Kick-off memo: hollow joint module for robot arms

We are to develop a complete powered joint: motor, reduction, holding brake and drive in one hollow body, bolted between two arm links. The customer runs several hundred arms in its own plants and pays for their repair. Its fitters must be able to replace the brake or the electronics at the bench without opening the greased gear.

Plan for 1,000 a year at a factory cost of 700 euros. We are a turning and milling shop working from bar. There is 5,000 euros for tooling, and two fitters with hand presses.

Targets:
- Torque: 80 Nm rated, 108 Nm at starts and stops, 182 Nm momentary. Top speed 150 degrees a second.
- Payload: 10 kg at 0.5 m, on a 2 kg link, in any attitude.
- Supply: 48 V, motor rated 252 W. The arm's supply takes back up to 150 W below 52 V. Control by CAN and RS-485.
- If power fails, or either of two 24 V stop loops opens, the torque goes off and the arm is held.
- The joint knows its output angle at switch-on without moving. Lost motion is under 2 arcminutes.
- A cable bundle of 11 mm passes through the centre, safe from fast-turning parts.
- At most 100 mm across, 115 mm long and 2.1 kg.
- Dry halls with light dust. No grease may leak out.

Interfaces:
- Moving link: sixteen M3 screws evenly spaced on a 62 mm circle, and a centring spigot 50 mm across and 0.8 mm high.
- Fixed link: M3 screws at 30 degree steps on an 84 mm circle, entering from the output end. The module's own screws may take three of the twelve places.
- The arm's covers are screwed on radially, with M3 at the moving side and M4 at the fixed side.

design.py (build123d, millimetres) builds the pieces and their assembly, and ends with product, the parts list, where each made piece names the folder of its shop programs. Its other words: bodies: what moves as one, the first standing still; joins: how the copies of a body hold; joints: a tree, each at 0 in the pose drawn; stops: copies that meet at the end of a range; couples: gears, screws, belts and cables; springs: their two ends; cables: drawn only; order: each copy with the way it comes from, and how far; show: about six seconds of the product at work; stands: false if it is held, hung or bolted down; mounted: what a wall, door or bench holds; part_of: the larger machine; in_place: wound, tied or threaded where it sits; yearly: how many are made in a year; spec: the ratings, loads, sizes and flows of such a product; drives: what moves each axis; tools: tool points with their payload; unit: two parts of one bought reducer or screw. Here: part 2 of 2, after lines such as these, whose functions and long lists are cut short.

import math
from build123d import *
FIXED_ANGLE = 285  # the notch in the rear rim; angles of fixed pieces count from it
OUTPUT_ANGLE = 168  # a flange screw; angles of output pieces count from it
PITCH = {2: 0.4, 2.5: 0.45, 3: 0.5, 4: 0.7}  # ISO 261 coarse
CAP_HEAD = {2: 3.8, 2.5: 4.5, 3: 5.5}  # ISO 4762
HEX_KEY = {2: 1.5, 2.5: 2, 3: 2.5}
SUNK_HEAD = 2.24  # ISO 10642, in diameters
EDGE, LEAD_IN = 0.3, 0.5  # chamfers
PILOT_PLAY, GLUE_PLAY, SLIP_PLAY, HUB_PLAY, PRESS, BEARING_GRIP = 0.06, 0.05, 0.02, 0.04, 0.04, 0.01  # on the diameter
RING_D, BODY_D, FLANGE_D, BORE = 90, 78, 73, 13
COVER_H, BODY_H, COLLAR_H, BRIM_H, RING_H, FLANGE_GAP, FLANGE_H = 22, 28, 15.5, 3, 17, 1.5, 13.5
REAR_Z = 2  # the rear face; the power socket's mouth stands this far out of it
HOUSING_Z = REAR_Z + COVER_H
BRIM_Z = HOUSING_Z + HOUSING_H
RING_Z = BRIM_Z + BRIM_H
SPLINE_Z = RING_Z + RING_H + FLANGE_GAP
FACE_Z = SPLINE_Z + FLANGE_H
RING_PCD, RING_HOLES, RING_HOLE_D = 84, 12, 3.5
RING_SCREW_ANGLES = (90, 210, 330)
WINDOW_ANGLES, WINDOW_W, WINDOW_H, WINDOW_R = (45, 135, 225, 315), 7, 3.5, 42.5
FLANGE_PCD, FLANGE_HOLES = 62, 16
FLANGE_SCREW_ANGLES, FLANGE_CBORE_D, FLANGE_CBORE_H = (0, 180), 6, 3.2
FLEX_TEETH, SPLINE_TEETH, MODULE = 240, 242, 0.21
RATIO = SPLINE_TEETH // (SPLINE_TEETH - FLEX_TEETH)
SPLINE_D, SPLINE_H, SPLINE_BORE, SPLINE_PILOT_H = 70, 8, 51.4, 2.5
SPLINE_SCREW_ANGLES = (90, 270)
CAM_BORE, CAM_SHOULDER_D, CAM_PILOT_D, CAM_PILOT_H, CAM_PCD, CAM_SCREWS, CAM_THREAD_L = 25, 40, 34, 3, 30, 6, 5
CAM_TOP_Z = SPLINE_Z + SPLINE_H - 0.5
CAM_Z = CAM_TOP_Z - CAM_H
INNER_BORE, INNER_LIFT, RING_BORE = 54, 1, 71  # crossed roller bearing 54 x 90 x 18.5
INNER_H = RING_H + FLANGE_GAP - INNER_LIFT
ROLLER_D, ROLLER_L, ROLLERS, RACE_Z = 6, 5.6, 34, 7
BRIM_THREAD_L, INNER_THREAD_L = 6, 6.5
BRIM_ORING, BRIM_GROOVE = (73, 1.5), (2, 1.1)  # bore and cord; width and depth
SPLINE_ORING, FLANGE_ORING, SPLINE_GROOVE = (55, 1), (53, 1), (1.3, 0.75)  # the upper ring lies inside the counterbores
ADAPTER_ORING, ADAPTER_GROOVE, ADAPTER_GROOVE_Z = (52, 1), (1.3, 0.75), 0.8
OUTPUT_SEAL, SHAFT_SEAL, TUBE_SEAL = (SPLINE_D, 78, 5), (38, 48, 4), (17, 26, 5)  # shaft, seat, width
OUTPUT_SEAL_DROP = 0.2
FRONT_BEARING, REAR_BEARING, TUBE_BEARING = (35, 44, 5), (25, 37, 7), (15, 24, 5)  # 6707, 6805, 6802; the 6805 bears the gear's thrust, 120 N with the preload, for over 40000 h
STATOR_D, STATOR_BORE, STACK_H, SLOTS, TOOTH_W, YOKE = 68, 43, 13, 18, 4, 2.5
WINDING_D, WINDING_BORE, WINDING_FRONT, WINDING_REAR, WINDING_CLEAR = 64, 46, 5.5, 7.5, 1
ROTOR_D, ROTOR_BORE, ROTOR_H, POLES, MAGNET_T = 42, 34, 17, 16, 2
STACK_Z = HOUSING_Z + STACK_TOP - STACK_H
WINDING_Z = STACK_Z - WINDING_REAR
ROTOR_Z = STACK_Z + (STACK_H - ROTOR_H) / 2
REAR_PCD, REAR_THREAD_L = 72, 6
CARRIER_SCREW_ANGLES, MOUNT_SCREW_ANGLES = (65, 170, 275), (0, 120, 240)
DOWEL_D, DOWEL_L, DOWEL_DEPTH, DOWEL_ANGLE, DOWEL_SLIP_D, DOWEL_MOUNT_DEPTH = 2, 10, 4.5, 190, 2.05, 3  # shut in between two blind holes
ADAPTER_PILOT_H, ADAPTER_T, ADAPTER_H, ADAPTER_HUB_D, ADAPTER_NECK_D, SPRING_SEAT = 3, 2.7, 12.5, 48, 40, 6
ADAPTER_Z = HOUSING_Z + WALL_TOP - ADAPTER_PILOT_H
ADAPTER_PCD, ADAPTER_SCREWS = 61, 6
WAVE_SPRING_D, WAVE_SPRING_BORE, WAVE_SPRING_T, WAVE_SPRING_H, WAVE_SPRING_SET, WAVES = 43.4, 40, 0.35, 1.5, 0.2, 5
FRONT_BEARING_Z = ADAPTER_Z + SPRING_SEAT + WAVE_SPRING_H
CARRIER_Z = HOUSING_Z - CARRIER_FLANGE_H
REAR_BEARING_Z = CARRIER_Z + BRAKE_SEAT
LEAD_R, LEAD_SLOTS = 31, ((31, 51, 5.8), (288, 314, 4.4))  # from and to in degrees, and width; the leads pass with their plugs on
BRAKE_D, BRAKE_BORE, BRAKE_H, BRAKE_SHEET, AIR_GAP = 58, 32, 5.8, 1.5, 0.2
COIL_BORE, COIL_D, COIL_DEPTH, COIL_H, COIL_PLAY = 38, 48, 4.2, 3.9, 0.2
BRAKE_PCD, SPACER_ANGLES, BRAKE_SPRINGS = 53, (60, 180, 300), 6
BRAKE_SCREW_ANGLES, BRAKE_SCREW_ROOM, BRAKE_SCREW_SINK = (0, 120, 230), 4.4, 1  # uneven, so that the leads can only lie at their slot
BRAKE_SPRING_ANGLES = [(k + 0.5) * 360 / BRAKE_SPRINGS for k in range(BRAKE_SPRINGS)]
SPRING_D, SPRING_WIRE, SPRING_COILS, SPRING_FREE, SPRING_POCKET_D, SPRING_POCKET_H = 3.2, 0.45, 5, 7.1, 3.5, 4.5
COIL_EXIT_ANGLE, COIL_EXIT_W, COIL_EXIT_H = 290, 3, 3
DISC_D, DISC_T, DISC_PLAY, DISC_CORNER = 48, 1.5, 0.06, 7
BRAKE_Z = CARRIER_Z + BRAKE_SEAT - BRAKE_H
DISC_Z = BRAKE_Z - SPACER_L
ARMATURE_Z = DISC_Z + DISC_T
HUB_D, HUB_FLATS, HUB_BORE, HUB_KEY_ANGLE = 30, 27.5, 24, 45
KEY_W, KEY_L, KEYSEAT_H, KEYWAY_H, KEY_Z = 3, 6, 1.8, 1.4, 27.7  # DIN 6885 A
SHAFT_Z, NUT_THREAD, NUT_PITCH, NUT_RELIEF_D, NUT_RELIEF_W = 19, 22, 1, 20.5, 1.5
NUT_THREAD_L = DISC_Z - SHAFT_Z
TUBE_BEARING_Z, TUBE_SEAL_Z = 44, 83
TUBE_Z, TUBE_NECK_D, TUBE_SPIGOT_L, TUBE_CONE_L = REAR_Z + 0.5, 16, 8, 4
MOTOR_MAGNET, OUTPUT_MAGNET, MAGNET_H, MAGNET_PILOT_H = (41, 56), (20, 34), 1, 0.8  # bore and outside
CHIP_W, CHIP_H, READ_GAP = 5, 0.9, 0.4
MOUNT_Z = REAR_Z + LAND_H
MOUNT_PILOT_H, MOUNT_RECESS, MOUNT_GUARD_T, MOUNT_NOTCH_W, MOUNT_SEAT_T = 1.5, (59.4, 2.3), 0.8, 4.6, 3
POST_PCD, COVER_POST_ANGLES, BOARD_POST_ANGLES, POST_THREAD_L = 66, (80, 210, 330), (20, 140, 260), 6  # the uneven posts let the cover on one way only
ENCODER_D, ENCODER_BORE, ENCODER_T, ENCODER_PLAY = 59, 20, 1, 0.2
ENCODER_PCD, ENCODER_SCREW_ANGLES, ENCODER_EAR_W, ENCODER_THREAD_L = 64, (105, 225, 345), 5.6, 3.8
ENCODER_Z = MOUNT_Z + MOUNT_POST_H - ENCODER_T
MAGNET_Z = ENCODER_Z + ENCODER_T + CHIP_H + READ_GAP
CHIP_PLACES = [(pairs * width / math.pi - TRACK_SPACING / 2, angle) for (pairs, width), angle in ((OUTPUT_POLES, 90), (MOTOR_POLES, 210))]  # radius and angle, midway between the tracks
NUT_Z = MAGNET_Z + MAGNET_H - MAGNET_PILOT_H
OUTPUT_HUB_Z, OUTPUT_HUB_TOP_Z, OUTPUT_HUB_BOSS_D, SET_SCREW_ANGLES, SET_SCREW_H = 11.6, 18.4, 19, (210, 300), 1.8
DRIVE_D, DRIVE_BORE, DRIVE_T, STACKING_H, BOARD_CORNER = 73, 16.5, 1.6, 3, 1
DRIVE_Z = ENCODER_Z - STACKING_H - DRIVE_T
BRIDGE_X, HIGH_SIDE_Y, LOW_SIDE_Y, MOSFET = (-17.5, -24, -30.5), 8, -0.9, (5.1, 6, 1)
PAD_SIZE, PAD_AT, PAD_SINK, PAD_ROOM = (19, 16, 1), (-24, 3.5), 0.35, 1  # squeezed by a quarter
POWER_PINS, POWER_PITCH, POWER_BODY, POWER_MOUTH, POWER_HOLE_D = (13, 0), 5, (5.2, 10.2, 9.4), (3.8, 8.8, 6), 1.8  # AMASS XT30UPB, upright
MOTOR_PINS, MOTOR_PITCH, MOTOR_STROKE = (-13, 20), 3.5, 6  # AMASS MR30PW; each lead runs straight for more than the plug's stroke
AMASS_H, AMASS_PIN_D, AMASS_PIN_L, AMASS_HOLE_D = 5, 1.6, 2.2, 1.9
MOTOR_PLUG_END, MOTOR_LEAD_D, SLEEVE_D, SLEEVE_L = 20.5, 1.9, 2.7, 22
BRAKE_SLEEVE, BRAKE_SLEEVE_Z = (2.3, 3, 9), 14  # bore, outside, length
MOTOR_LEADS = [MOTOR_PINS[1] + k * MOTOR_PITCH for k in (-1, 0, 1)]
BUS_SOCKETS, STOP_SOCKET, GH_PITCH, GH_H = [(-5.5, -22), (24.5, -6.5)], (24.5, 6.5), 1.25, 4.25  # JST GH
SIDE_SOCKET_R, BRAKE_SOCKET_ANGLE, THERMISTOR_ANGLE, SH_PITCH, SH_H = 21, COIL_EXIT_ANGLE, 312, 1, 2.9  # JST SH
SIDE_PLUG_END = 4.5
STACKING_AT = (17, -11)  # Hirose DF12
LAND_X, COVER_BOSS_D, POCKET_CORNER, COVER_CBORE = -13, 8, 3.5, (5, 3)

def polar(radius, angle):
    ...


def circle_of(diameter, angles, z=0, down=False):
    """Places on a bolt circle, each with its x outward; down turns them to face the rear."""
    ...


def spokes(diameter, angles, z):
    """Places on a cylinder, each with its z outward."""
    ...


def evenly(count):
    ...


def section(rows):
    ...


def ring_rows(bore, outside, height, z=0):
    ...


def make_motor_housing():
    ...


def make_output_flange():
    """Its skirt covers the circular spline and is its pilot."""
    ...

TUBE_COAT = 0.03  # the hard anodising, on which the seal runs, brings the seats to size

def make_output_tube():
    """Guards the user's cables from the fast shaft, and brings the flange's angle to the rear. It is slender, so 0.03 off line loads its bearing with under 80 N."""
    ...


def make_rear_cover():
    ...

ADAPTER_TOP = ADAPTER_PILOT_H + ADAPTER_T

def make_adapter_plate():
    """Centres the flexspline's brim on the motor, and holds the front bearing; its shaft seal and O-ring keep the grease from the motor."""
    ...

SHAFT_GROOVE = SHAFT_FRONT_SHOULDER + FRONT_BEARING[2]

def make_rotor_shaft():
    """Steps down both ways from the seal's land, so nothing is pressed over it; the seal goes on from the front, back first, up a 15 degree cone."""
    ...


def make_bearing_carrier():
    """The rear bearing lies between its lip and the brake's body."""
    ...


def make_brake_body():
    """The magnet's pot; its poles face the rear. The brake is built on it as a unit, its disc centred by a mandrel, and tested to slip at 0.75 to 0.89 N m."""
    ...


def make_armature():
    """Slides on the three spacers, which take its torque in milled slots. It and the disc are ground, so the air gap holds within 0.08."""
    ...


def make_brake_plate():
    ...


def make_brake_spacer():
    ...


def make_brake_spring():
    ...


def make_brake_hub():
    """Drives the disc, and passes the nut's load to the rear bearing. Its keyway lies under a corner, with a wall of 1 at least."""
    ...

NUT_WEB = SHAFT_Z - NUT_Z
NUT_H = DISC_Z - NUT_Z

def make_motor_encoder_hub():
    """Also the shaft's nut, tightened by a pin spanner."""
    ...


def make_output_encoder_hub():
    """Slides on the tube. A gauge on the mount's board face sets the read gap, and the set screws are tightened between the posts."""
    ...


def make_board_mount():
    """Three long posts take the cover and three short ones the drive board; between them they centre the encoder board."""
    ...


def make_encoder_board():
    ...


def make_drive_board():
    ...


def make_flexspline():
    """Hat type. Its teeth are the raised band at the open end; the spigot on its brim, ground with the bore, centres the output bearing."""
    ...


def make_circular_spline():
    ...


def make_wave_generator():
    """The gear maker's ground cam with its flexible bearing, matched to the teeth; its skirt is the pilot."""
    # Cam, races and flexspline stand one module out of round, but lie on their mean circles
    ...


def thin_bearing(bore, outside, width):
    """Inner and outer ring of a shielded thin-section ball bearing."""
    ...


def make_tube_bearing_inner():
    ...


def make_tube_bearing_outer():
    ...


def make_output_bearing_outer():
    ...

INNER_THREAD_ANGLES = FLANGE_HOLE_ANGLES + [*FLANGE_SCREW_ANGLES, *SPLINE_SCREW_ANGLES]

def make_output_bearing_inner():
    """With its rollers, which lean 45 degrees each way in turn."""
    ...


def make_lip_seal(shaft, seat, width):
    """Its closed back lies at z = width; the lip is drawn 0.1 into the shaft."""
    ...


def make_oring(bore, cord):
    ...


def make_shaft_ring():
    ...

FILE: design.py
def make_wave_spring():
    rise = WAVE_SPRING_H + WAVE_SPRING_SET - WAVE_SPRING_T
    edges = [Edge.make_spline([(*polar(d / 2, a), rise * math.sin(math.radians(WAVES * a / 2)) ** 2) for a in range(3, 360, 3)], parameters=list(range(119)))
             for d in (WAVE_SPRING_BORE, WAVE_SPRING_D)]
    with BuildPart() as part:
        add(Solid.extrude(Face.make_surface_from_curves(*edges), (0, 0, WAVE_SPRING_T)))
    return part.part


# ================================================================ bought: motor, coil, lining, magnets
def make_stator():
    slot_d = STATOR_D - 2 * YOKE
    with BuildPart() as part:
        with BuildSketch():
            Circle((STATOR_D - GLUE_PLAY) / 2)
            Circle(slot_d / 2, mode=Mode.SUBTRACT)
            with PolarLocations((STATOR_BORE + slot_d) / 4, SLOTS):
                Rectangle((slot_d - STATOR_BORE) / 2 + YOKE, TOOTH_W)
            Circle(STATOR_BORE / 2 + 1)
            with PolarLocations(STATOR_BORE / 2, SLOTS, 180 / SLOTS):
                Rectangle(4, 1.6, mode=Mode.SUBTRACT)
            Circle(STATOR_BORE / 2, mode=Mode.SUBTRACT)
        extrude(amount=STACK_H)
        chamfer(part.edges().filter_by(GeomType.CIRCLE).group_by(SortBy.RADIUS)[-1], EDGE)
    return part.part


def make_stator_winding():
    """One coil a tooth, and the connection ring behind them with the thermistor."""
    coil_w, ring_h, depth = 7.6, 2.5, 8
    with BuildPart() as coil:
        with BuildSketch(Plane.YZ.offset(WINDING_BORE / 2)):
            with Locations((0, STACK_H / 2)):
                RectangleRounded(coil_w, STACK_H + 2 * WINDING_FRONT, 3)
                Rectangle(TOOTH_W, STACK_H, mode=Mode.SUBTRACT)
        extrude(amount=depth)
    with BuildPart() as part:
        revolve(section(ring_rows(WINDING_BORE + 1, WINDING_D, ring_h, -WINDING_REAR)), Axis.Z)
        with PolarLocations(0, SLOTS):
            add(coil.part)
    return part.part


def make_rotor():
    yoke_d = ROTOR_D - 2 * MAGNET_T
    with BuildPart() as part:
        with BuildSketch():
            Circle(ROTOR_D / 2)
            with PolarLocations(ROTOR_D / 2, POLES):
                Rectangle(2 * MAGNET_T + 1, 1.2, mode=Mode.SUBTRACT)
            Circle(yoke_d / 2)
            Circle(ROTOR_BORE / 2, mode=Mode.SUBTRACT)
        extrude(amount=ROTOR_H)
        chamfer(part.edges().filter_by(GeomType.CIRCLE).group_by(SortBy.RADIUS)[0], 0.2)
    return part.part


def make_brake_coil():
    with BuildPart() as part:
        revolve(section(ring_rows(COIL_BORE + COIL_PLAY, COIL_D - COIL_PLAY, COIL_H)), Axis.Z)
    return part.part


def make_friction_disc():
    """Its square bore clears the hub's corners, and has a lead-in."""
    with BuildPart() as part:
        with BuildSketch():
            Circle(DISC_D / 2)
            RectangleRounded(HUB_FLATS + DISC_PLAY, HUB_FLATS + DISC_PLAY, DISC_CORNER, mode=Mode.SUBTRACT)
        extrude(amount=DISC_T)
        chamfer(part.faces().sort_by(Axis.Z)[-1].inner_wires()[0].edges(), EDGE)
    return part.part


def make_sleeve(bore, outside, length):
    """Keeps a lead, or a pair of thin ones, from the edges of the slots."""
    with BuildPart() as part:
        revolve(section(ring_rows(bore, outside, length)), Axis.Z)
    return part.part


def make_magnet_ring(bore, outside):
    with BuildPart() as part:
        revolve(section([(bore, 0), (outside, 0), (outside, MAGNET_H), (bore, MAGNET_H, 0.2)]), Axis.Z)
    return part.part


# ================================================================ bought: electric parts, each with its board face at z = 0
UP, DOWN = (Align.CENTER, Align.CENTER, Align.MIN), (Align.CENTER, Align.CENTER, Align.MAX)


def make_block(length, width, height):
    with BuildPart() as part:
        Box(length, width, height, align=UP)
    return part.part


def keyed_mouth(x, width, height, z):
    """A plug's section across x, with one side bevelled as its key."""
    with BuildSketch(Plane.YZ.offset(x)) as sketch:
        with Locations((0, z)):
            Rectangle(width, height)
        chamfer(sketch.vertices().group_by(Axis.X)[0], height / 4)
    return sketch.sketch


def make_power_socket():
    """Entered from the rear; its mouth stands out of the cover, so the whole plug is free to be gripped."""
    depth, width, height = POWER_BODY
    with BuildPart() as part:
        Box(depth, width, height, align=DOWN)
        with BuildSketch(Plane.XY.offset(-height)) as mouth:
            Rectangle(*POWER_MOUTH[:2])
            chamfer(mouth.vertices().group_by(Axis.Y)[-1], POWER_MOUTH[0] / 4)
        extrude(amount=POWER_MOUTH[2], mode=Mode.SUBTRACT)
        with GridLocations(0, POWER_PITCH, 1, 2):
            Cylinder(AMASS_PIN_D / 2, AMASS_PIN_L, align=UP)
            Cylinder(1, height - 1, align=DOWN)
    return part.part


def make_motor_socket():
    """The block on the board and the bent contacts behind it; the pins stand at x = 0."""
    with BuildPart() as part:
        with Locations((4, 0, 0)):
            Box(4.5, 3 * MOTOR_PITCH + 1.4, AMASS_H, align=(Align.MIN, Align.CENTER, Align.MAX))
        with GridLocations(0, MOTOR_PITCH, 1, 3):
            with Locations((0, 0, AMASS_PIN_L)):
                Cylinder(AMASS_PIN_D / 2, AMASS_PIN_L + (AMASS_H + AMASS_PIN_D) / 2, align=DOWN)
            with Locations((2, 0, -AMASS_H / 2)):
                Box(4.2, 1.2, 1.2)
        extrude(keyed_mouth(8.5, 10.5, 3.8, -AMASS_H / 2), 5.5)
    return part.part


def make_motor_plug():
    with BuildPart() as part:
        extrude(keyed_mouth(8.5, 11.9, AMASS_H - 0.2, -AMASS_H / 2), MOTOR_PLUG_END - 8.5)
        extrude(keyed_mouth(8.5, 10.5, 3.8, -AMASS_H / 2), 5.5, mode=Mode.SUBTRACT)
    return part.part


def make_top_socket(pins):
    """JST GH, entered from the rear; the plug's latch lies toward +y."""
    width = (pins - 1) * GH_PITCH + 4.5
    with BuildPart() as part:
        with Locations((0, 0.4, 0)):
            Box(width, GH_H, GH_H, align=DOWN)
        with Locations((0, 0, -1)):
            Box(width - 1.6, 2.4, GH_H, align=DOWN, mode=Mode.SUBTRACT)
        with Locations((0, 1.4, -1)):
            Box(width - 3.4, 1.2, GH_H, align=DOWN, mode=Mode.SUBTRACT)
        with GridLocations(GH_PITCH, 0, pins, 1):
            Box(0.3, 0.6, 3.4, align=DOWN)
    return part.part


def side_plug(pitch, height):
    return keyed_mouth(-0.5, pitch + 2.2, height - 1.2, -height / 2)


def make_side_socket(pitch, height):
    """JST GH or SH with two pins, entered along x."""
    with BuildPart() as part:
        with Locations((0.4, 0, 0)):
            Box(4.2, 3.2 * pitch + 0.9, height, align=DOWN)
        extrude(side_plug(pitch, height), SIDE_PLUG_END, mode=Mode.SUBTRACT)
    return part.part


def make_side_plug(pitch, height):
    with BuildPart() as part:
        extrude(side_plug(pitch, height), SIDE_PLUG_END + 0.5)
    return part.part


def make_stacking_socket():
    with BuildPart() as part:
        Box(4.6, 3.6, 2.2, align=UP)
        with Locations((0, 0, 0.8)):
            Box(3.4, 2.2, 2.2, align=UP, mode=Mode.SUBTRACT)
    return part.part


def make_stacking_plug():
    with BuildPart() as part:
        Box(4.6, 3.6, STACKING_H - 2.2, align=DOWN)
        Box(3.4, 2.2, STACKING_H - 0.8, align=DOWN)
    return part.part


# ================================================================ bought: fasteners
def hex_socket(z, across_flats):
    with BuildSketch(Plane.XY.offset(z)) as sketch:
        RegularPolygon(across_flats / 2, 6, major_radius=False)
    return sketch.sketch


def screw(size, length, head, key, depth):
    """head: the rows of its half section, from the shank outward and up to its top."""
    top = head[-1][1]
    with BuildPart() as part:
        revolve(section([(0, -length), (size, -length, 0.12 * size), *head, (0, top)]), Axis.Z)
        extrude(hex_socket(top, key), -depth, mode=Mode.SUBTRACT)
    return part.part


def make_cap_screw(size, length):
    return screw(size, length, [(size, 0), (CAP_HEAD[size], 0), (CAP_HEAD[size], size, size / 10)], HEX_KEY[size], 0.55 * size)


def make_sunk_screw(size, length):
    return screw(size, length, [(size, (1 - SUNK_HEAD) * size / 2), (SUNK_HEAD * size, 0)], 0.6 * size, 0.44 * size)


def make_button_screw(length):
    return screw(2.5, length, [(2.5, 0), (4.7, 0), (4.7, 0.2), (4.3, 0.55), (1.9, 1.4)], 1.5, 0.9)


def make_set_screw(size, length):
    return screw(size, length, [(size, 0)], 0.45 * size, 0.4 * size)


def make_dowel():
    with BuildPart() as part:
        revolve(section([(0, 0), (DOWEL_D, 0, 0.2), (DOWEL_D, DOWEL_L, 0.2), (0, DOWEL_L)]), Axis.Z)
    return part.part


def make_key():
    with BuildPart() as part:
        with BuildSketch(Plane.YZ):
            SlotOverall(KEY_L, KEY_W, rotation=90)
        extrude(amount=KEY_W)
    return part.part


# ================================================================ assembly
def fixed(z=0):
    return Rot(0, 0, FIXED_ANGLE) * Pos(0, 0, z)


def output(z=0):
    return Rot(0, 0, OUTPUT_ANGLE) * Pos(0, 0, z)


def rotor(z=0):
    return Pos(0, 0, z)


FLIP = Rot(180, 0, 0)
FLANGE_PLATE_Z = SPLINE_Z + SPLINE_H
BRAKE_PLATE_Z = DISC_Z - BRAKE_SHEET
SLEEVE_PLACES = [(math.sqrt(LEAD_R**2 - y**2), y) for y in MOTOR_LEADS] + [polar(LEAD_R, THERMISTOR_ANGLE)]

if __name__ == "__main__":
    front_inner, front_outer = thin_bearing(*FRONT_BEARING)
    rear_inner, rear_outer = thin_bearing(*REAR_BEARING)
    brim_oring = make_oring(*BRIM_ORING)
    spring, spacer, mosfet, chip, bus_socket = make_brake_spring(), make_brake_spacer(), make_block(*MOSFET), make_block(CHIP_W, CHIP_W, CHIP_H), make_top_socket(5)
    ring_screw, brim_screw, flange_screw, spline_screw = (make_cap_screw(3, length) for length in (25, 8, 16, 10))
    cam_screw, carrier_screw, mount_screw, encoder_screw, brake_screw, plate_screw = (make_cap_screw(2, length) for length in (12, 8, 10, 4, 8, 10))
    adapter_screw, cover_screw, set_screw = make_sunk_screw(2.5, 6), make_cap_screw(2.5, 8), make_set_screw(2, 2)
    board_screw, sleeve = make_button_screw(6), make_sleeve(MOTOR_LEAD_D, SLEEVE_D, SLEEVE_L)
    output_chip_at, motor_chip_at = (fixed(ENCODER_Z + ENCODER_T) * Rot(0, 0, angle) * Pos(radius, 0, 0) for radius, angle in CHIP_PLACES)
    brake_socket_at, thermistor_at = (fixed() * place for place in circle_of(2 * SIDE_SOCKET_R, (BRAKE_SOCKET_ANGLE, THERMISTOR_ANGLE), DRIVE_Z))

    assembly = Compound(children=[
        fixed(HOUSING_Z) * make_motor_housing(),  # Motor housing-1
        fixed(STACK_Z) * make_stator(),  # Stator-1
        fixed(STACK_Z) * make_stator_winding(),  # Stator winding-1
        *[fixed(WINDING_Z - SLEEVE_L) * Pos(*at) * sleeve for at in SLEEVE_PLACES],  # Lead sleeve
        fixed(ADAPTER_Z) * make_adapter_plate(),  # Adapter plate-1
        *[fixed() * place * adapter_screw for place in circle_of(ADAPTER_PCD, evenly(ADAPTER_SCREWS), ADAPTER_Z + ADAPTER_TOP)],  # Adapter screw
        fixed(ADAPTER_Z + SHAFT_SEAL[2]) * FLIP * make_lip_seal(*SHAFT_SEAL),  # Shaft seal-1
        fixed(ADAPTER_Z + ADAPTER_GROOVE_Z + ADAPTER_GROOVE[0] / 2) * make_oring(*ADAPTER_ORING),  # Adapter O-ring-1
        fixed(ADAPTER_Z + SPRING_SEAT) * make_wave_spring(),  # Wave spring-1
        fixed(FRONT_BEARING_Z) * front_outer,  # Front bearing outer ring-1
        rotor(FRONT_BEARING_Z) * front_inner,  # Front bearing inner ring-1
        rotor(SHAFT_Z) * make_rotor_shaft(),  # Rotor shaft-1
        rotor(ROTOR_Z) * make_rotor(),  # Rotor-1
        rotor(CAM_Z) * make_wave_generator(),  # Wave generator-1
        *[place * cam_screw for place in circle_of(CAM_PCD, evenly(CAM_SCREWS), CAM_TOP_Z)],  # Cam screw
        rotor(SHAFT_Z + SHAFT_GROOVE) * make_shaft_ring(),  # Shaft retaining ring-1
        rotor(TUBE_SEAL_Z + TUBE_SEAL[2]) * FLIP * make_lip_seal(*TUBE_SEAL),  # Tube seal-1
        rotor(TUBE_BEARING_Z) * make_tube_bearing_outer(),  # Tube bearing outer ring-1
        output(TUBE_BEARING_Z) * make_tube_bearing_inner(),  # Tube bearing inner ring-1
        fixed(BRIM_Z) * make_flexspline(),  # Flexspline-1
        *[fixed(z) * brim_oring for z in (BRIM_Z - BRIM_GROOVE[1] / 2, RING_Z + BRIM_GROOVE[1] / 2)],  # Brim O-ring
        fixed(RING_Z) * make_output_bearing_outer(),  # Output bearing outer ring-1
        output(RING_Z + INNER_LIFT) * make_output_bearing_inner(),  # Output bearing inner ring-1
        fixed(RING_Z + RING_H - OUTPUT_SEAL_DROP - OUTPUT_SEAL[2]) * make_lip_seal(*OUTPUT_SEAL),  # Output seal-1
        *[fixed() * place * brim_screw for place in circle_of(RING_PCD, WINDOW_ANGLES, BRIM_Z, down=True)],  # Brim screw
        *[fixed() * place * ring_screw for place in circle_of(RING_PCD, RING_SCREW_ANGLES, RING_Z + RING_H)],  # Ring screw
        output(SPLINE_Z) * make_circular_spline(),  # Circular spline-1
        output(SPLINE_Z + SPLINE_GROOVE[1] / 2) * make_oring(*SPLINE_ORING),  # Spline O-ring-1
        output(FLANGE_PLATE_Z - SPLINE_GROOVE[1] / 2) * make_oring(*FLANGE_ORING),  # Flange O-ring-1
        *[output() * place * spline_screw for place in circle_of(FLANGE_PCD, SPLINE_SCREW_ANGLES, FLANGE_PLATE_Z - FLANGE_CBORE_H)],  # Spline screw
        output(SPLINE_Z) * make_output_flange(),  # Output flange-1
        *[output() * place * flange_screw for place in circle_of(FLANGE_PCD, FLANGE_SCREW_ANGLES, FACE_Z - FLANGE_CBORE_H)],  # Flange screw
        output(TUBE_Z) * make_output_tube(),  # Output tube-1
        fixed(CARRIER_Z) * make_bearing_carrier(),  # Bearing carrier-1
        fixed(REAR_BEARING_Z) * rear_outer,  # Rear bearing outer ring-1
        rotor(REAR_BEARING_Z) * rear_inner,  # Rear bearing inner ring-1
        fixed() * Pos(*polar(REAR_PCD / 2, DOWEL_ANGLE), HOUSING_Z + DOWEL_DEPTH - DOWEL_L) * make_dowel(),  # Dowel-1
        *[fixed() * place * carrier_screw for place in circle_of(REAR_PCD, CARRIER_SCREW_ANGLES, CARRIER_Z, down=True)],  # Carrier screw
        rotor(KEY_Z) * Pos(HUB_BORE / 2 - KEYSEAT_H, 0, 0) * make_key(),  # Key-1
        rotor(DISC_Z) * make_brake_hub(),  # Brake hub-1
        fixed(BRAKE_Z) * make_brake_body(),  # Brake body-1
        fixed(BRAKE_Z + COIL_DEPTH - COIL_H) * make_brake_coil(),  # Brake coil-1
        fixed(BRAKE_SLEEVE_Z) * Pos(*polar(LEAD_R, COIL_EXIT_ANGLE)) * make_sleeve(*BRAKE_SLEEVE),  # Brake lead sleeve-1
        *[fixed() * place * spring for place in circle_of(BRAKE_PCD, BRAKE_SPRING_ANGLES, BRAKE_Z - AIR_GAP)],  # Brake spring
        *[fixed() * place * spacer for place in circle_of(BRAKE_PCD, SPACER_ANGLES, DISC_Z)],  # Brake spacer
        fixed(ARMATURE_Z) * make_armature(),  # Armature-1
        rotor(DISC_Z) * Rot(0, 0, HUB_KEY_ANGLE) * make_friction_disc(),  # Friction disc-1
        fixed(BRAKE_PLATE_Z) * make_brake_plate(),  # Brake plate-1
        *[fixed() * place * plate_screw for place in circle_of(BRAKE_PCD, SPACER_ANGLES, BRAKE_PLATE_Z, down=True)],  # Plate screw
        *[fixed() * place * brake_screw for place in circle_of(BRAKE_PCD, BRAKE_SCREW_ANGLES, BRAKE_Z + BRAKE_SCREW_SINK, down=True)],  # Brake screw
        rotor(NUT_Z) * make_motor_encoder_hub(),  # Motor encoder hub-1
        rotor(MAGNET_Z) * make_magnet_ring(*MOTOR_MAGNET),  # Motor magnet ring-1
        output(OUTPUT_HUB_Z) * make_output_encoder_hub(),  # Output encoder hub-1
        output(MAGNET_Z) * make_magnet_ring(*OUTPUT_MAGNET),  # Output magnet ring-1
        *[output() * place * set_screw for place in spokes(OUTPUT_HUB_BOSS_D - SLIP_PLAY - TUBE_COAT, SET_SCREW_ANGLES, OUTPUT_HUB_Z + SET_SCREW_H)],  # Set screw
        fixed(MOUNT_Z) * make_board_mount(),  # Board mount-1
        *[fixed() * place * mount_screw for place in circle_of(REAR_PCD, MOUNT_SCREW_ANGLES, CARRIER_Z - MOUNT_SEAT_T, down=True)],  # Mount screw
        fixed(ENCODER_Z) * make_encoder_board(),  # Encoder board-1
        output_chip_at * chip,  # Output encoder chip-1
        motor_chip_at * chip,  # Motor encoder chip-1
        fixed(ENCODER_Z) * Pos(*STACKING_AT) * make_stacking_plug(),  # Stacking plug-1
        *[fixed() * place * encoder_screw for place in circle_of(ENCODER_PCD, ENCODER_SCREW_ANGLES, ENCODER_Z, down=True)],  # Encoder screw
        fixed(DRIVE_Z) * make_drive_board(),  # Drive board-1
        fixed(DRIVE_Z + DRIVE_T) * Pos(*STACKING_AT) * make_stacking_socket(),  # Stacking socket-1
        *[fixed(DRIVE_Z - MOSFET[2]) * Pos(x, y) * mosfet for x in BRIDGE_X for y in (HIGH_SIDE_Y, LOW_SIDE_Y)],  # Power MOSFET
        fixed(DRIVE_Z) * Pos(*POWER_PINS) * make_power_socket(),  # Power socket-1
        fixed(DRIVE_Z) * Pos(*MOTOR_PINS) * make_motor_socket(),  # Motor socket-1
        fixed(DRIVE_Z) * Pos(*MOTOR_PINS) * make_motor_plug(),  # Motor plug-1
        *[fixed(DRIVE_Z) * Pos(*at) * bus_socket for at in BUS_SOCKETS],  # Bus socket
        fixed(DRIVE_Z) * Pos(*STOP_SOCKET) * Rot(0, 0, 180) * make_top_socket(4),  # Stop socket-1
        brake_socket_at * make_side_socket(GH_PITCH, GH_H),  # Brake socket-1
        brake_socket_at * make_side_plug(GH_PITCH, GH_H),  # Brake plug-1
        thermistor_at * make_side_socket(SH_PITCH, SH_H),  # Thermistor socket-1
        thermistor_at * make_side_plug(SH_PITCH, SH_H),  # Thermistor plug-1
        *[fixed() * place * board_screw for place in circle_of(POST_PCD, BOARD_POST_ANGLES, DRIVE_Z, down=True)],  # Board screw
        fixed(MOUNT_Z - PAD_SINK) * Pos(*PAD_AT) * make_block(*PAD_SIZE),  # Thermal pad-1
        fixed(REAR_Z) * make_rear_cover(),  # Rear cover-1
        *[fixed(REAR_Z) * place * cover_screw for place in circle_of(POST_PCD, COVER_POST_ANGLES, COVER_CBORE[1], down=True)],  # Cover screw
    ])


# ================================================================ product
def made(folder, material, finish, **more):
    return {"folder": folder, "material": material, "finish": finish, **more}


def bought(name, material, finish, grams, **more):
    return {"bought": name, "material": material, "finish": finish, "grams": grams, **more}


def copies(name, count):
    return [f"{name}-{k + 1}" for k in range(count)]


def m3_threads(diameter, angles, start, end):
    return [{"male": False, "d": 3, "pitch": PITCH[3], "from": [*polar(diameter / 2, a), start], "to": [*polar(diameter / 2, a), end]} for a in angles]


def on_frame(x, y, z):
    """A point or direction of the fixed pieces, as it lies in the product."""
    return list(Vector(x, y, z).rotate(Axis.Z, FIXED_ANGLE))


def put(names, side, travel=30):
    """side: 1 from the flange's end, -1 from the rear, or a direction."""
    return {"put": [names] if isinstance(names, str) else names, "from": [0, 0, side] if side in (1, -1) else side, "travel": travel}


def first(*names):
    return {"put": list(names)}


def lead(diameter, colour, angle, side, plug_end, plug_z, start_z, from_coil=False):
    """A lead that drops through the slots and bends inward to its plug, which faces along angle; side is its offset across the plug."""
    bend, riser = 3.2 * diameter, math.sqrt(LEAD_R**2 - side**2)
    down, inward = (0, 0, -1), (-1, 0, 0)
    start = [((COIL_D / 2, start_z), (1, 0, 0)), ((riser - bend, start_z), (1, 0, 0)), ((riser, start_z - bend), down)] if from_coil else [((riser, start_z), down)]
    way = [*start, ((riser, plug_z + bend), down), ((riser - bend, plug_z), inward), ((plug_end, plug_z), inward)]
    turn = lambda v: on_frame(*Vector(v).rotate(Axis.Z, angle))
    return {"d": diameter, "finish": f"{colour} plastic", "through": [["frame", turn((x, side, z)), turn(heading)] for (x, z), heading in way]}


GEAR_SET = f"strain wave reducer, size 20, hat type, {FLEX_TEETH} and {SPLINE_TEETH} teeth of module {MODULE}, with its ground wave generator"
OUTPUT_BEARING = "crossed roller bearing 54 x 90 x 18.5, 25.6 kN static"
MOTOR = "frameless torque motor 68 x 26, 48 V 252 W, 6.1 A rated, 18.5 A peak, with thermistor and sleeved leads"
BRAKE_COIL = "brake coil 50 ohm with 130 C thermal fuse and sleeved leads, 48 V for 50 ms to pull, 16 V 5 W to hold"
STACKING_PAIR = "board-to-board connector Hirose DF12, 10 pins, 3 mm"
AL6061, AL7075, STEEL, RACE_STEEL = "aluminium 6061-T6", "aluminium 7075-T6", "free-cutting steel 11SMnPb30", "bearing steel 100Cr6"
NUT_THREADS = {"d": NUT_THREAD, "pitch": NUT_PITCH}

product = {
    "name": "Hollow-shaft strain wave joint module, size 90",
    "yearly": 1000,
    "part_of": "robot arm",
    "stands": False,
    "mounted": ["Motor housing-1"],
    "pieces": {
        "Motor housing": made("motor_housing", AL6061, "aluminium"),
        "Output flange": made("output_flange", AL7075, "aluminium"),
        "Rear cover": made("rear_cover", AL6061, "aluminium"),
        "Output tube": made("output_tube", AL6061, "grey anodised aluminium"),
        "Adapter plate": made("adapter_plate", AL6061, "aluminium"),
        "Rotor shaft": made("rotor_shaft", "alloy steel 42CrMo4", "blackened steel", threads=[{"male": True, **NUT_THREADS, "from": [0, 0, 0], "to": [0, 0, NUT_THREAD_L]}]),
        "Bearing carrier": made("bearing_carrier", AL6061, "aluminium"),
        "Brake body": made("brake_body", STEEL, "zinc steel"),
        "Armature": made("armature", "steel DC01", "blackened steel"),
        "Brake plate": made("brake_plate", "steel DC01", "blackened steel"),
        "Brake spacer": made("brake_spacer", "stainless steel 303", "stainless steel"),
        "Brake spring": made("brake_spring", "spring steel", "steel"),
        "Brake hub": made("brake_hub", STEEL, "blackened steel"),
        "Motor encoder hub": made("motor_encoder_hub", AL7075, "aluminium", threads=[{"male": False, **NUT_THREADS, "from": [0, 0, NUT_H], "to": [0, 0, NUT_WEB]}]),
        "Output encoder hub": made("output_encoder_hub", AL7075, "aluminium"),
        "Board mount": made("board_mount", AL6061, "aluminium"),
        "Encoder board": made("encoder_board", "FR4", "green plastic"),
        "Drive board": made("drive_board", "FR4", "green plastic"),
        "Flexspline": bought(GEAR_SET, "alloy steel 42CrMo4", "blackened steel", 75),
        "Circular spline": bought(GEAR_SET, "ductile iron", "steel", 90),
        "Wave generator": bought(GEAR_SET, RACE_STEEL, "steel", 74),
        "Output bearing outer ring": bought(OUTPUT_BEARING, RACE_STEEL, "stainless steel", 240, threads=m3_threads(RING_PCD, WINDOW_ANGLES, 0, BRIM_THREAD_L)),
        "Output bearing inner ring": bought(OUTPUT_BEARING, RACE_STEEL, "steel", 220, threads=m3_threads(FLANGE_PCD, INNER_THREAD_ANGLES, INNER_H, INNER_H - INNER_THREAD_L)),
        "Front bearing outer ring": bought("ball bearing 6707-2Z, 35 x 44 x 5", RACE_STEEL, "steel", 8),
        "Front bearing inner ring": bought("ball bearing 6707-2Z, 35 x 44 x 5", RACE_STEEL, "steel", 7),
        "Rear bearing outer ring": bought("ball bearing 6805-2Z, 25 x 37 x 7", RACE_STEEL, "steel", 11),
        "Rear bearing inner ring": bought("ball bearing 6805-2Z, 25 x 37 x 7", RACE_STEEL, "steel", 10),
        "Tube bearing outer ring": {"bought": "BEARING 6802"},
        "Tube bearing inner ring": {"bought": "BEARING 6802"},
        "Output seal": bought("rotary shaft lip seal 70 x 78 x 5", "rubber NBR", "black rubber", 5),
        "Shaft seal": bought("rotary shaft lip seal 38 x 48 x 4", "rubber FKM", "brown rubber", 3),
        "Tube seal": bought("rotary shaft lip seal 17 x 26 x 5", "rubber FKM", "brown rubber", 2),
        "Brim O-ring": {"bought": "ORING 73x1.5"},
        "Spline O-ring": {"bought": "ORING 55x1"},
        "Flange O-ring": {"bought": "ORING 53x1"},
        "Adapter O-ring": {"bought": "ORING 52x1"},
        "Shaft retaining ring": bought("spiral retaining ring for a 35 shaft, two turns of flat wire, 0.7 thick", "spring steel", "steel", 1.1, flexible=True),
        "Wave spring": bought("wave spring for a 44 bore, 2.3 free, 40 N at 1.5 high", "spring steel", "steel", 0.5, flexible=True),
        "Stator": bought(MOTOR, "electrical steel M270-35A", "steel", 125),
        "Stator winding": bought(MOTOR, "copper", "copper", 85),
        "Rotor": bought(MOTOR, "mild steel S235", "nickel", 58),
        "Lead sleeve": bought(MOTOR, "silicone", "white rubber", 0.1),
        "Brake coil": bought(BRAKE_COIL, "copper", "copper", 13),
        "Brake lead sleeve": bought(BRAKE_COIL, "silicone", "white rubber", 0.1),
        "Friction disc": bought("brake friction disc 48 x 1.5 of moulded lining, friction 0.35 on steel, ground, square bore 27.5", "bakelite", "brown plastic", 3),
        "Motor magnet ring": bought("nonius encoder magnet ring 41 x 56 x 1, 64 and 63 pole pairs, master poles 1.28 mm", "stainless steel 430", "black plastic", 6),
        "Output magnet ring": bought("nonius encoder magnet ring 20 x 34 x 1, 32 and 31 pole pairs, master poles 1.5 mm", "stainless steel 430", "black plastic", 3),
        "Motor encoder chip": bought("magnetic off-axis encoder chip iC-MU, for 1.28 mm poles, read at 19 bit, 6000 rpm, DFN16, 5 V", "bakelite", "black plastic", 0.1),
        "Output encoder chip": bought("magnetic off-axis encoder chip iC-MU150, for 1.5 mm poles, 19 bit, DFN16, 5 V", "bakelite", "black plastic", 0.1),
        "Power MOSFET": bought("MOSFET BSC070N10NS5, 100 V 80 A, 0.3 W loss", "bakelite", "black plastic", 0.1),
        "Thermal pad": bought("thermal gap pad 19 x 16 x 1, self-adhesive, 3 W/mK", "silicone", "blue rubber", 0.8),
        "Stacking socket": bought(STACKING_PAIR, "PA6-GF30 V0", "beige plastic", 0.1),
        "Stacking plug": bought(STACKING_PAIR, "PA6-GF30 V0", "beige plastic", 0.1),
        "Power socket": bought("connector XT30UPB-M, 15 A, 30 A peak", "PA6 V0", "yellow plastic", 1.5),
        "Motor socket": bought("connector pair MR30, 15 A, 30 A peak", "PA6 V0", "yellow plastic", 1.8),
        "Motor plug": bought("connector pair MR30, 15 A, 30 A peak", "PA6 V0", "yellow plastic", 1.4),

        "Bus socket": bought("connector JST BM05B-GHS", "PA6-GF30 V0", "white plastic", 0.2),
        "Stop socket": bought("connector JST BM04B-GHS", "PA6-GF30 V0", "white plastic", 0.1),
        "Brake socket": bought("connector pair JST GH, 2 pins, 1 A", "PA6-GF30 V0", "white plastic", 0.1),
        "Brake plug": bought("connector pair JST GH, 2 pins, 1 A", "PA6-GF30 V0", "white plastic", 0.1),
        "Thermistor socket": bought("connector pair JST SH, 2 pins", "PA6-GF30 V0", "white plastic", 0.1),
        "Thermistor plug": bought("connector pair JST SH, 2 pins", "PA6-GF30 V0", "white plastic", 0.1),
        "Key": bought("parallel key DIN 6885 A 3 x 3 x 6", "steel C45", "steel", 0.4),
        "Dowel": {"bought": "ISO2338 2x10"},
        # Every screw and the shaft's nut is set with anaerobic thread locker, which also seals the adapter screws' threads; no join is listed for it
        "Ring screw": {"bought": "ISO4762 M3x25", "finish": "stainless steel"},
        "Brim screw": {"bought": "ISO4762 M3x8", "finish": "blackened steel"},
        "Flange screw": {"bought": "ISO4762 M3x16", "finish": "stainless steel"},
        "Spline screw": {"bought": "ISO4762 M3x10"},
        "Adapter screw": {"bought": "ISO10642 M2.5x6"},
        "Cam screw": {"bought": "ISO4762 M2x12"},
        "Carrier screw": {"bought": "ISO4762 M2x8"},
        "Mount screw": {"bought": "ISO4762 M2x10"},
        "Encoder screw": {"bought": "ISO4762 M2x4"},
        "Plate screw": {"bought": "ISO4762 M2x10"},
        "Brake screw": {"bought": "ISO4762 M2x8"},
        "Board screw": {"bought": "ISO7380 M2.5x6"},
        "Cover screw": {"bought": "ISO4762 M2.5x8", "finish": "stainless steel"},
        "Set screw": {"bought": "ISO4026 M2x2"},
    },
    "bodies": {
        "frame": ["Motor housing-1"],
        "output": ["Output flange-1", "Output bearing inner ring-1", "Circular spline-1", "Output tube-1", "Tube bearing inner ring-1", "Output encoder hub-1", "Output magnet ring-1",
                   "Spline O-ring-1", "Flange O-ring-1", *copies("Spline screw", 2), *copies("Flange screw", 2), *copies("Set screw", 2)],
        # The friction disc turns with the rotor, but floats along its hub when the brake is open
        "rotor": ["Rotor shaft-1", "Rotor-1", "Wave generator-1", "Shaft retaining ring-1", "Front bearing inner ring-1", "Rear bearing inner ring-1", "Tube bearing outer ring-1", "Tube seal-1",
                  "Key-1", "Brake hub-1", "Friction disc-1", "Motor encoder hub-1", "Motor magnet ring-1", *copies("Cam screw", CAM_SCREWS)],
        "armature": ["Armature-1"],
    },
    "joins": [
        ["Stator-1", "Motor housing-1", "glue"], ["Rotor-1", "Rotor shaft-1", "glue"], ["Brake coil-1", "Brake body-1", "glue"],
        ["Motor magnet ring-1", "Motor encoder hub-1", "glue"], ["Output magnet ring-1", "Output encoder hub-1", "glue"], ["Thermal pad-1", "Rear cover-1", "glue"],
        ["Front bearing inner ring-1", "Rotor shaft-1", "press"], ["Tube bearing outer ring-1", "Rotor shaft-1", "glue"],
        ["Output tube-1", "Output flange-1", "press"],
        ["Shaft seal-1", "Adapter plate-1", "press"], ["Tube seal-1", "Rotor shaft-1", "press"], ["Output seal-1", "Output bearing outer ring-1", "press"],
        *[[name, "Encoder board-1", "solder"] for name in ("Output encoder chip-1", "Motor encoder chip-1", "Stacking plug-1")],
        *[[name, "Drive board-1", "solder"] for name in (*copies("Power MOSFET", 6), *copies("Bus socket", 2), "Stacking socket-1", "Power socket-1", "Motor socket-1",
                                                         "Stop socket-1", "Brake socket-1", "Thermistor socket-1")],
    ],
    "joints": [
        {"name": "output", "type": "hinge", "on": "frame", "moves": "output", "at": [0, 0, RING_Z + RACE_Z], "axis": [0, 0, 1]},
        {"name": "rotor", "type": "hinge", "on": "frame", "moves": "rotor", "at": [0, 0, STACK_Z + STACK_H / 2], "axis": [0, 0, 1]},
        {"name": "brake", "type": "slide", "on": "frame", "moves": "armature", "at": [0, 0, ARMATURE_Z], "axis": [0, 0, 1], "range": [0, AIR_GAP]},
    ],
    "stops": [{"joint": "brake", "at": 0, "between": ["Armature-1", "Friction disc-1"]}, {"joint": "brake", "at": AIR_GAP, "between": ["Armature-1", "Brake body-1"]}],
    "couples": [{"follows": "rotor", "drive": "output", "ratio": RATIO, "between": ["Wave generator-1", "Circular spline-1"], "unit": True}],
    "springs": [{"copy": name, "from": ["armature", on_frame(*polar(BRAKE_PCD / 2, angle), BRAKE_Z - AIR_GAP)], "to": ["frame", on_frame(*polar(BRAKE_PCD / 2, angle), BRAKE_Z + SPRING_POCKET_H)]}
                for name, angle in zip(copies("Brake spring", BRAKE_SPRINGS), BRAKE_SPRING_ANGLES)],
    # 0.165 N m/A x 121 x 70% give 85 N m at 6.1 A. The rated 80 N m hold up to 108 deg/s (215 W at the shaft); 150 deg/s, 3025 rpm and 43 V, is the top speed under light load.
    # 80 N m is the most that a duty may average; the gear has its full life at 50 N m and 2000 rpm.
    # The controller keeps starts and stops to 108 N m; the peak is momentary, for a collision or an emergency stop. The brake, dropped on a moving load, slips before the gear bears 180 N m.
    "drives": [{"joint": "output", "by": ["Stator-1", "Rotor-1"], "rated": 80, "peak": 182, "speed": 150, "brake": True}],
    "tools": [{"on": "Output flange-1", "at": [0, 0, FACE_Z], "payload_kg": 10}],
    # Rails: 48 V from the arm's supply at the power socket, 6 A rated and 15 A at most, through a 15 A fuse; 5 V 0.3 A from it by an LM5164; 3.3 V 0.15 A from that by an AP2112K;
    # a switched 48 V, 1 A, for the gate driver and the brake. The arm's supply takes back up to 150 W of braking power below 52 V; the controller turns the rest into heat in the motor's windings, and drops the brake if the link still passes 52 V.
    # Link: twenty 100 V ceramics, 60 uF at 48 V, share the ripple (0.2 A each at rated current, 0.6 A at peak); an SMCJ48A clamps surges at 77 V, under the gate driver's 80 V.
    # Motor: six 80 A MOSFETs and a DRV8353S; three 1.3 mm2 leads to the MR30 plug, 18.5 A peak. Its thermistor: two leads to the SH plug and an ADC input.
    # Brake: a low-side MOSFET gives 48 V, 0.96 A, for 50 ms, enough for a gap of 0.3 when hot, then chops to 16 V, 0.32 A; two leads to the GH plug. The coil's thermal fuse drops the brake if it stays on.
    # Encoders: both chips take 5 V and answer by SPI through the stacking connector. Bus: CAN and RS-485, in and out at the two bus sockets.
    # Stop: two 24 V loops at the stop socket, one through an optocoupler. A enables the gate driver and the brake's low side, B switches the 48 V of both; either alone takes the torque off and drops the brake.
    # The controller reads both through 100 kilohm, so it can compare them but not hold them on.
    "cables": [
        *[lead(MOTOR_LEAD_D, colour, 0, y, MOTOR_PINS[0] + MOTOR_PLUG_END, DRIVE_Z - AMASS_H / 2, WINDING_Z) for y, colour in zip(MOTOR_LEADS, ("red", "yellow", "black"))],
        *[lead(0.8, "white", THERMISTOR_ANGLE, k * SH_PITCH / 2, SIDE_SOCKET_R + SIDE_PLUG_END, DRIVE_Z - SH_H / 2, WINDING_Z) for k in (-1, 1)],
        *[lead(1, "blue", BRAKE_SOCKET_ANGLE, k * GH_PITCH / 2, SIDE_SOCKET_R + SIDE_PLUG_END, DRIVE_Z - GH_H / 2, BRAKE_Z + COIL_EXIT_H - 1, True) for k in (-1, 1)],
    ],
    "order": [
        first("Motor housing-1"),
        put(["Stator-1", "Stator winding-1", *copies("Lead sleeve", 4)], -1, 45),
        put("Dowel-1", -1),
        {"group": "adapter", "steps": [first("Adapter plate-1"), put("Shaft seal-1", -1), put("Adapter O-ring-1", -1), put("Wave spring-1", 1)]},
        {"group": "shaft", "steps": [
            first("Rotor shaft-1"),
            put("Rotor-1", -1, 45),
            put(["Tube bearing outer ring-1", "Tube bearing inner ring-1"], 1, 50),
            put("Tube seal-1", 1),
            put("@adapter", 1),
            put(["Front bearing outer ring-1", "Front bearing inner ring-1"], 1),
            {"put": ["Shaft retaining ring-1"], "in_place": "wound"}]},
        put("@shaft", 1, 60),
        put(copies("Adapter screw", ADAPTER_SCREWS), 1, 40),
        put("Bearing carrier-1", -1),
        put(copies("Carrier screw", 3), -1),
        put(["Rear bearing outer ring-1", "Rear bearing inner ring-1"], -1),
        {"put": ["Key-1"], "path": [[4, 0, 0], [0, 0, -35]]},
        put("Brake hub-1", -1, 35),
        {"group": "brake", "steps": [
            first("Brake body-1"),
            put(["Brake coil-1", "Brake lead sleeve-1"], -1),
            put(copies("Brake spring", BRAKE_SPRINGS), -1),
            put(copies("Brake spacer", 3), -1),
            put("Armature-1", -1),
            put("Friction disc-1", -1),
            put("Brake plate-1", -1),
            put(copies("Plate screw", 3), -1)]},
        put("@brake", -1, 35),  # released by its coil, so that the disc finds the hub
        put(copies("Brake screw", 3), -1, 35),
        {"group": "motor ring", "steps": [first("Motor encoder hub-1"), put("Motor magnet ring-1", -1)]},
        put("@motor ring", -1),
        {"group": "gear", "steps": [
            first("Output bearing outer ring-1", "Output bearing inner ring-1"),
            put("Output seal-1", 1),
            put("Brim O-ring-2", -1),
            put("Flexspline-1", -1, 35),
            put(copies("Brim screw", 4), -1),
            put("Spline O-ring-1", 1),
            put("Circular spline-1", 1),
            put(copies("Spline screw", 2), 1)]},
        put("Brim O-ring-1", 1, 35),
        put("@gear", 1, 40),
        put(copies("Ring screw", 3), 1, 40),
        put("Wave generator-1", 1),  # into the flexspline's open, toothed end
        put(copies("Cam screw", CAM_SCREWS), 1),
        put("Flange O-ring-1", 1),
        {"group": "flange", "steps": [first("Output flange-1"), put("Output tube-1", -1)]},
        put("@flange", 1, 100),
        put(copies("Flange screw", 2), 1),
        put("Board mount-1", -1),
        put(copies("Mount screw", 3), -1),
        {"group": "output ring", "steps": [first("Output encoder hub-1"), put("Output magnet ring-1", -1)]},
        put("@output ring", -1),
        *[put(name, [*polar(1, OUTPUT_ANGLE + angle), 0], 40) for name, angle in zip(copies("Set screw", 2), SET_SCREW_ANGLES)],
        {"group": "encoder", "steps": [first("Encoder board-1"), put(["Output encoder chip-1", "Motor encoder chip-1"], 1), put("Stacking plug-1", -1)]},
        put("@encoder", -1),
        put(copies("Encoder screw", 3), -1),
        {"group": "drive", "steps": [
            first("Drive board-1"),
            put("Stacking socket-1", 1),
            put([*copies("Power MOSFET", 6), *copies("Bus socket", 2), "Power socket-1", "Motor socket-1", "Stop socket-1", "Brake socket-1", "Thermistor socket-1"], -1)]},
        put("@drive", -1),
        put(copies("Board screw", 3), -1),
        # The three plugs have hung on their leads since the stator and the brake went in
        {"put": ["Motor plug-1"], "path": [on_frame(MOTOR_STROKE, 0, 0), [0, 0, -20]]},
        {"put": ["Brake plug-1"], "path": [on_frame(*polar(4, BRAKE_SOCKET_ANGLE), 0), [0, 0, -20]]},
        {"put": ["Thermistor plug-1"], "path": [on_frame(*polar(4, THERMISTOR_ANGLE), 0), [0, 0, -20]]},
        {"group": "cover", "steps": [first("Rear cover-1"), put("Thermal pad-1", 1)]},
        put("@cover", -1),
        put(copies("Cover screw", 3), -1),
    ],
    "show": [
        {"move": {"brake": AIR_GAP}, "seconds": 0.3},
        {"move": {"output": 270}, "seconds": 2.4},
        {"move": {"output": -90}, "seconds": 3},
        {"move": {"output": 0}, "seconds": 1},
        {"move": {"brake": 0}, "seconds": 0.3},
    ],
    "spec": {
        "size": [RING_D, RING_D, FACE_Z], "grams": 1820, "volts": 48, "watts": 252,
        "mates": [["Output flange-1", f"PCD {FLANGE_PCD}"], ["Output bearing outer ring-1", f"PCD {RING_PCD}"]],
        "loads": [{"joint": "output", "newton_metres": 108}],
    },
}
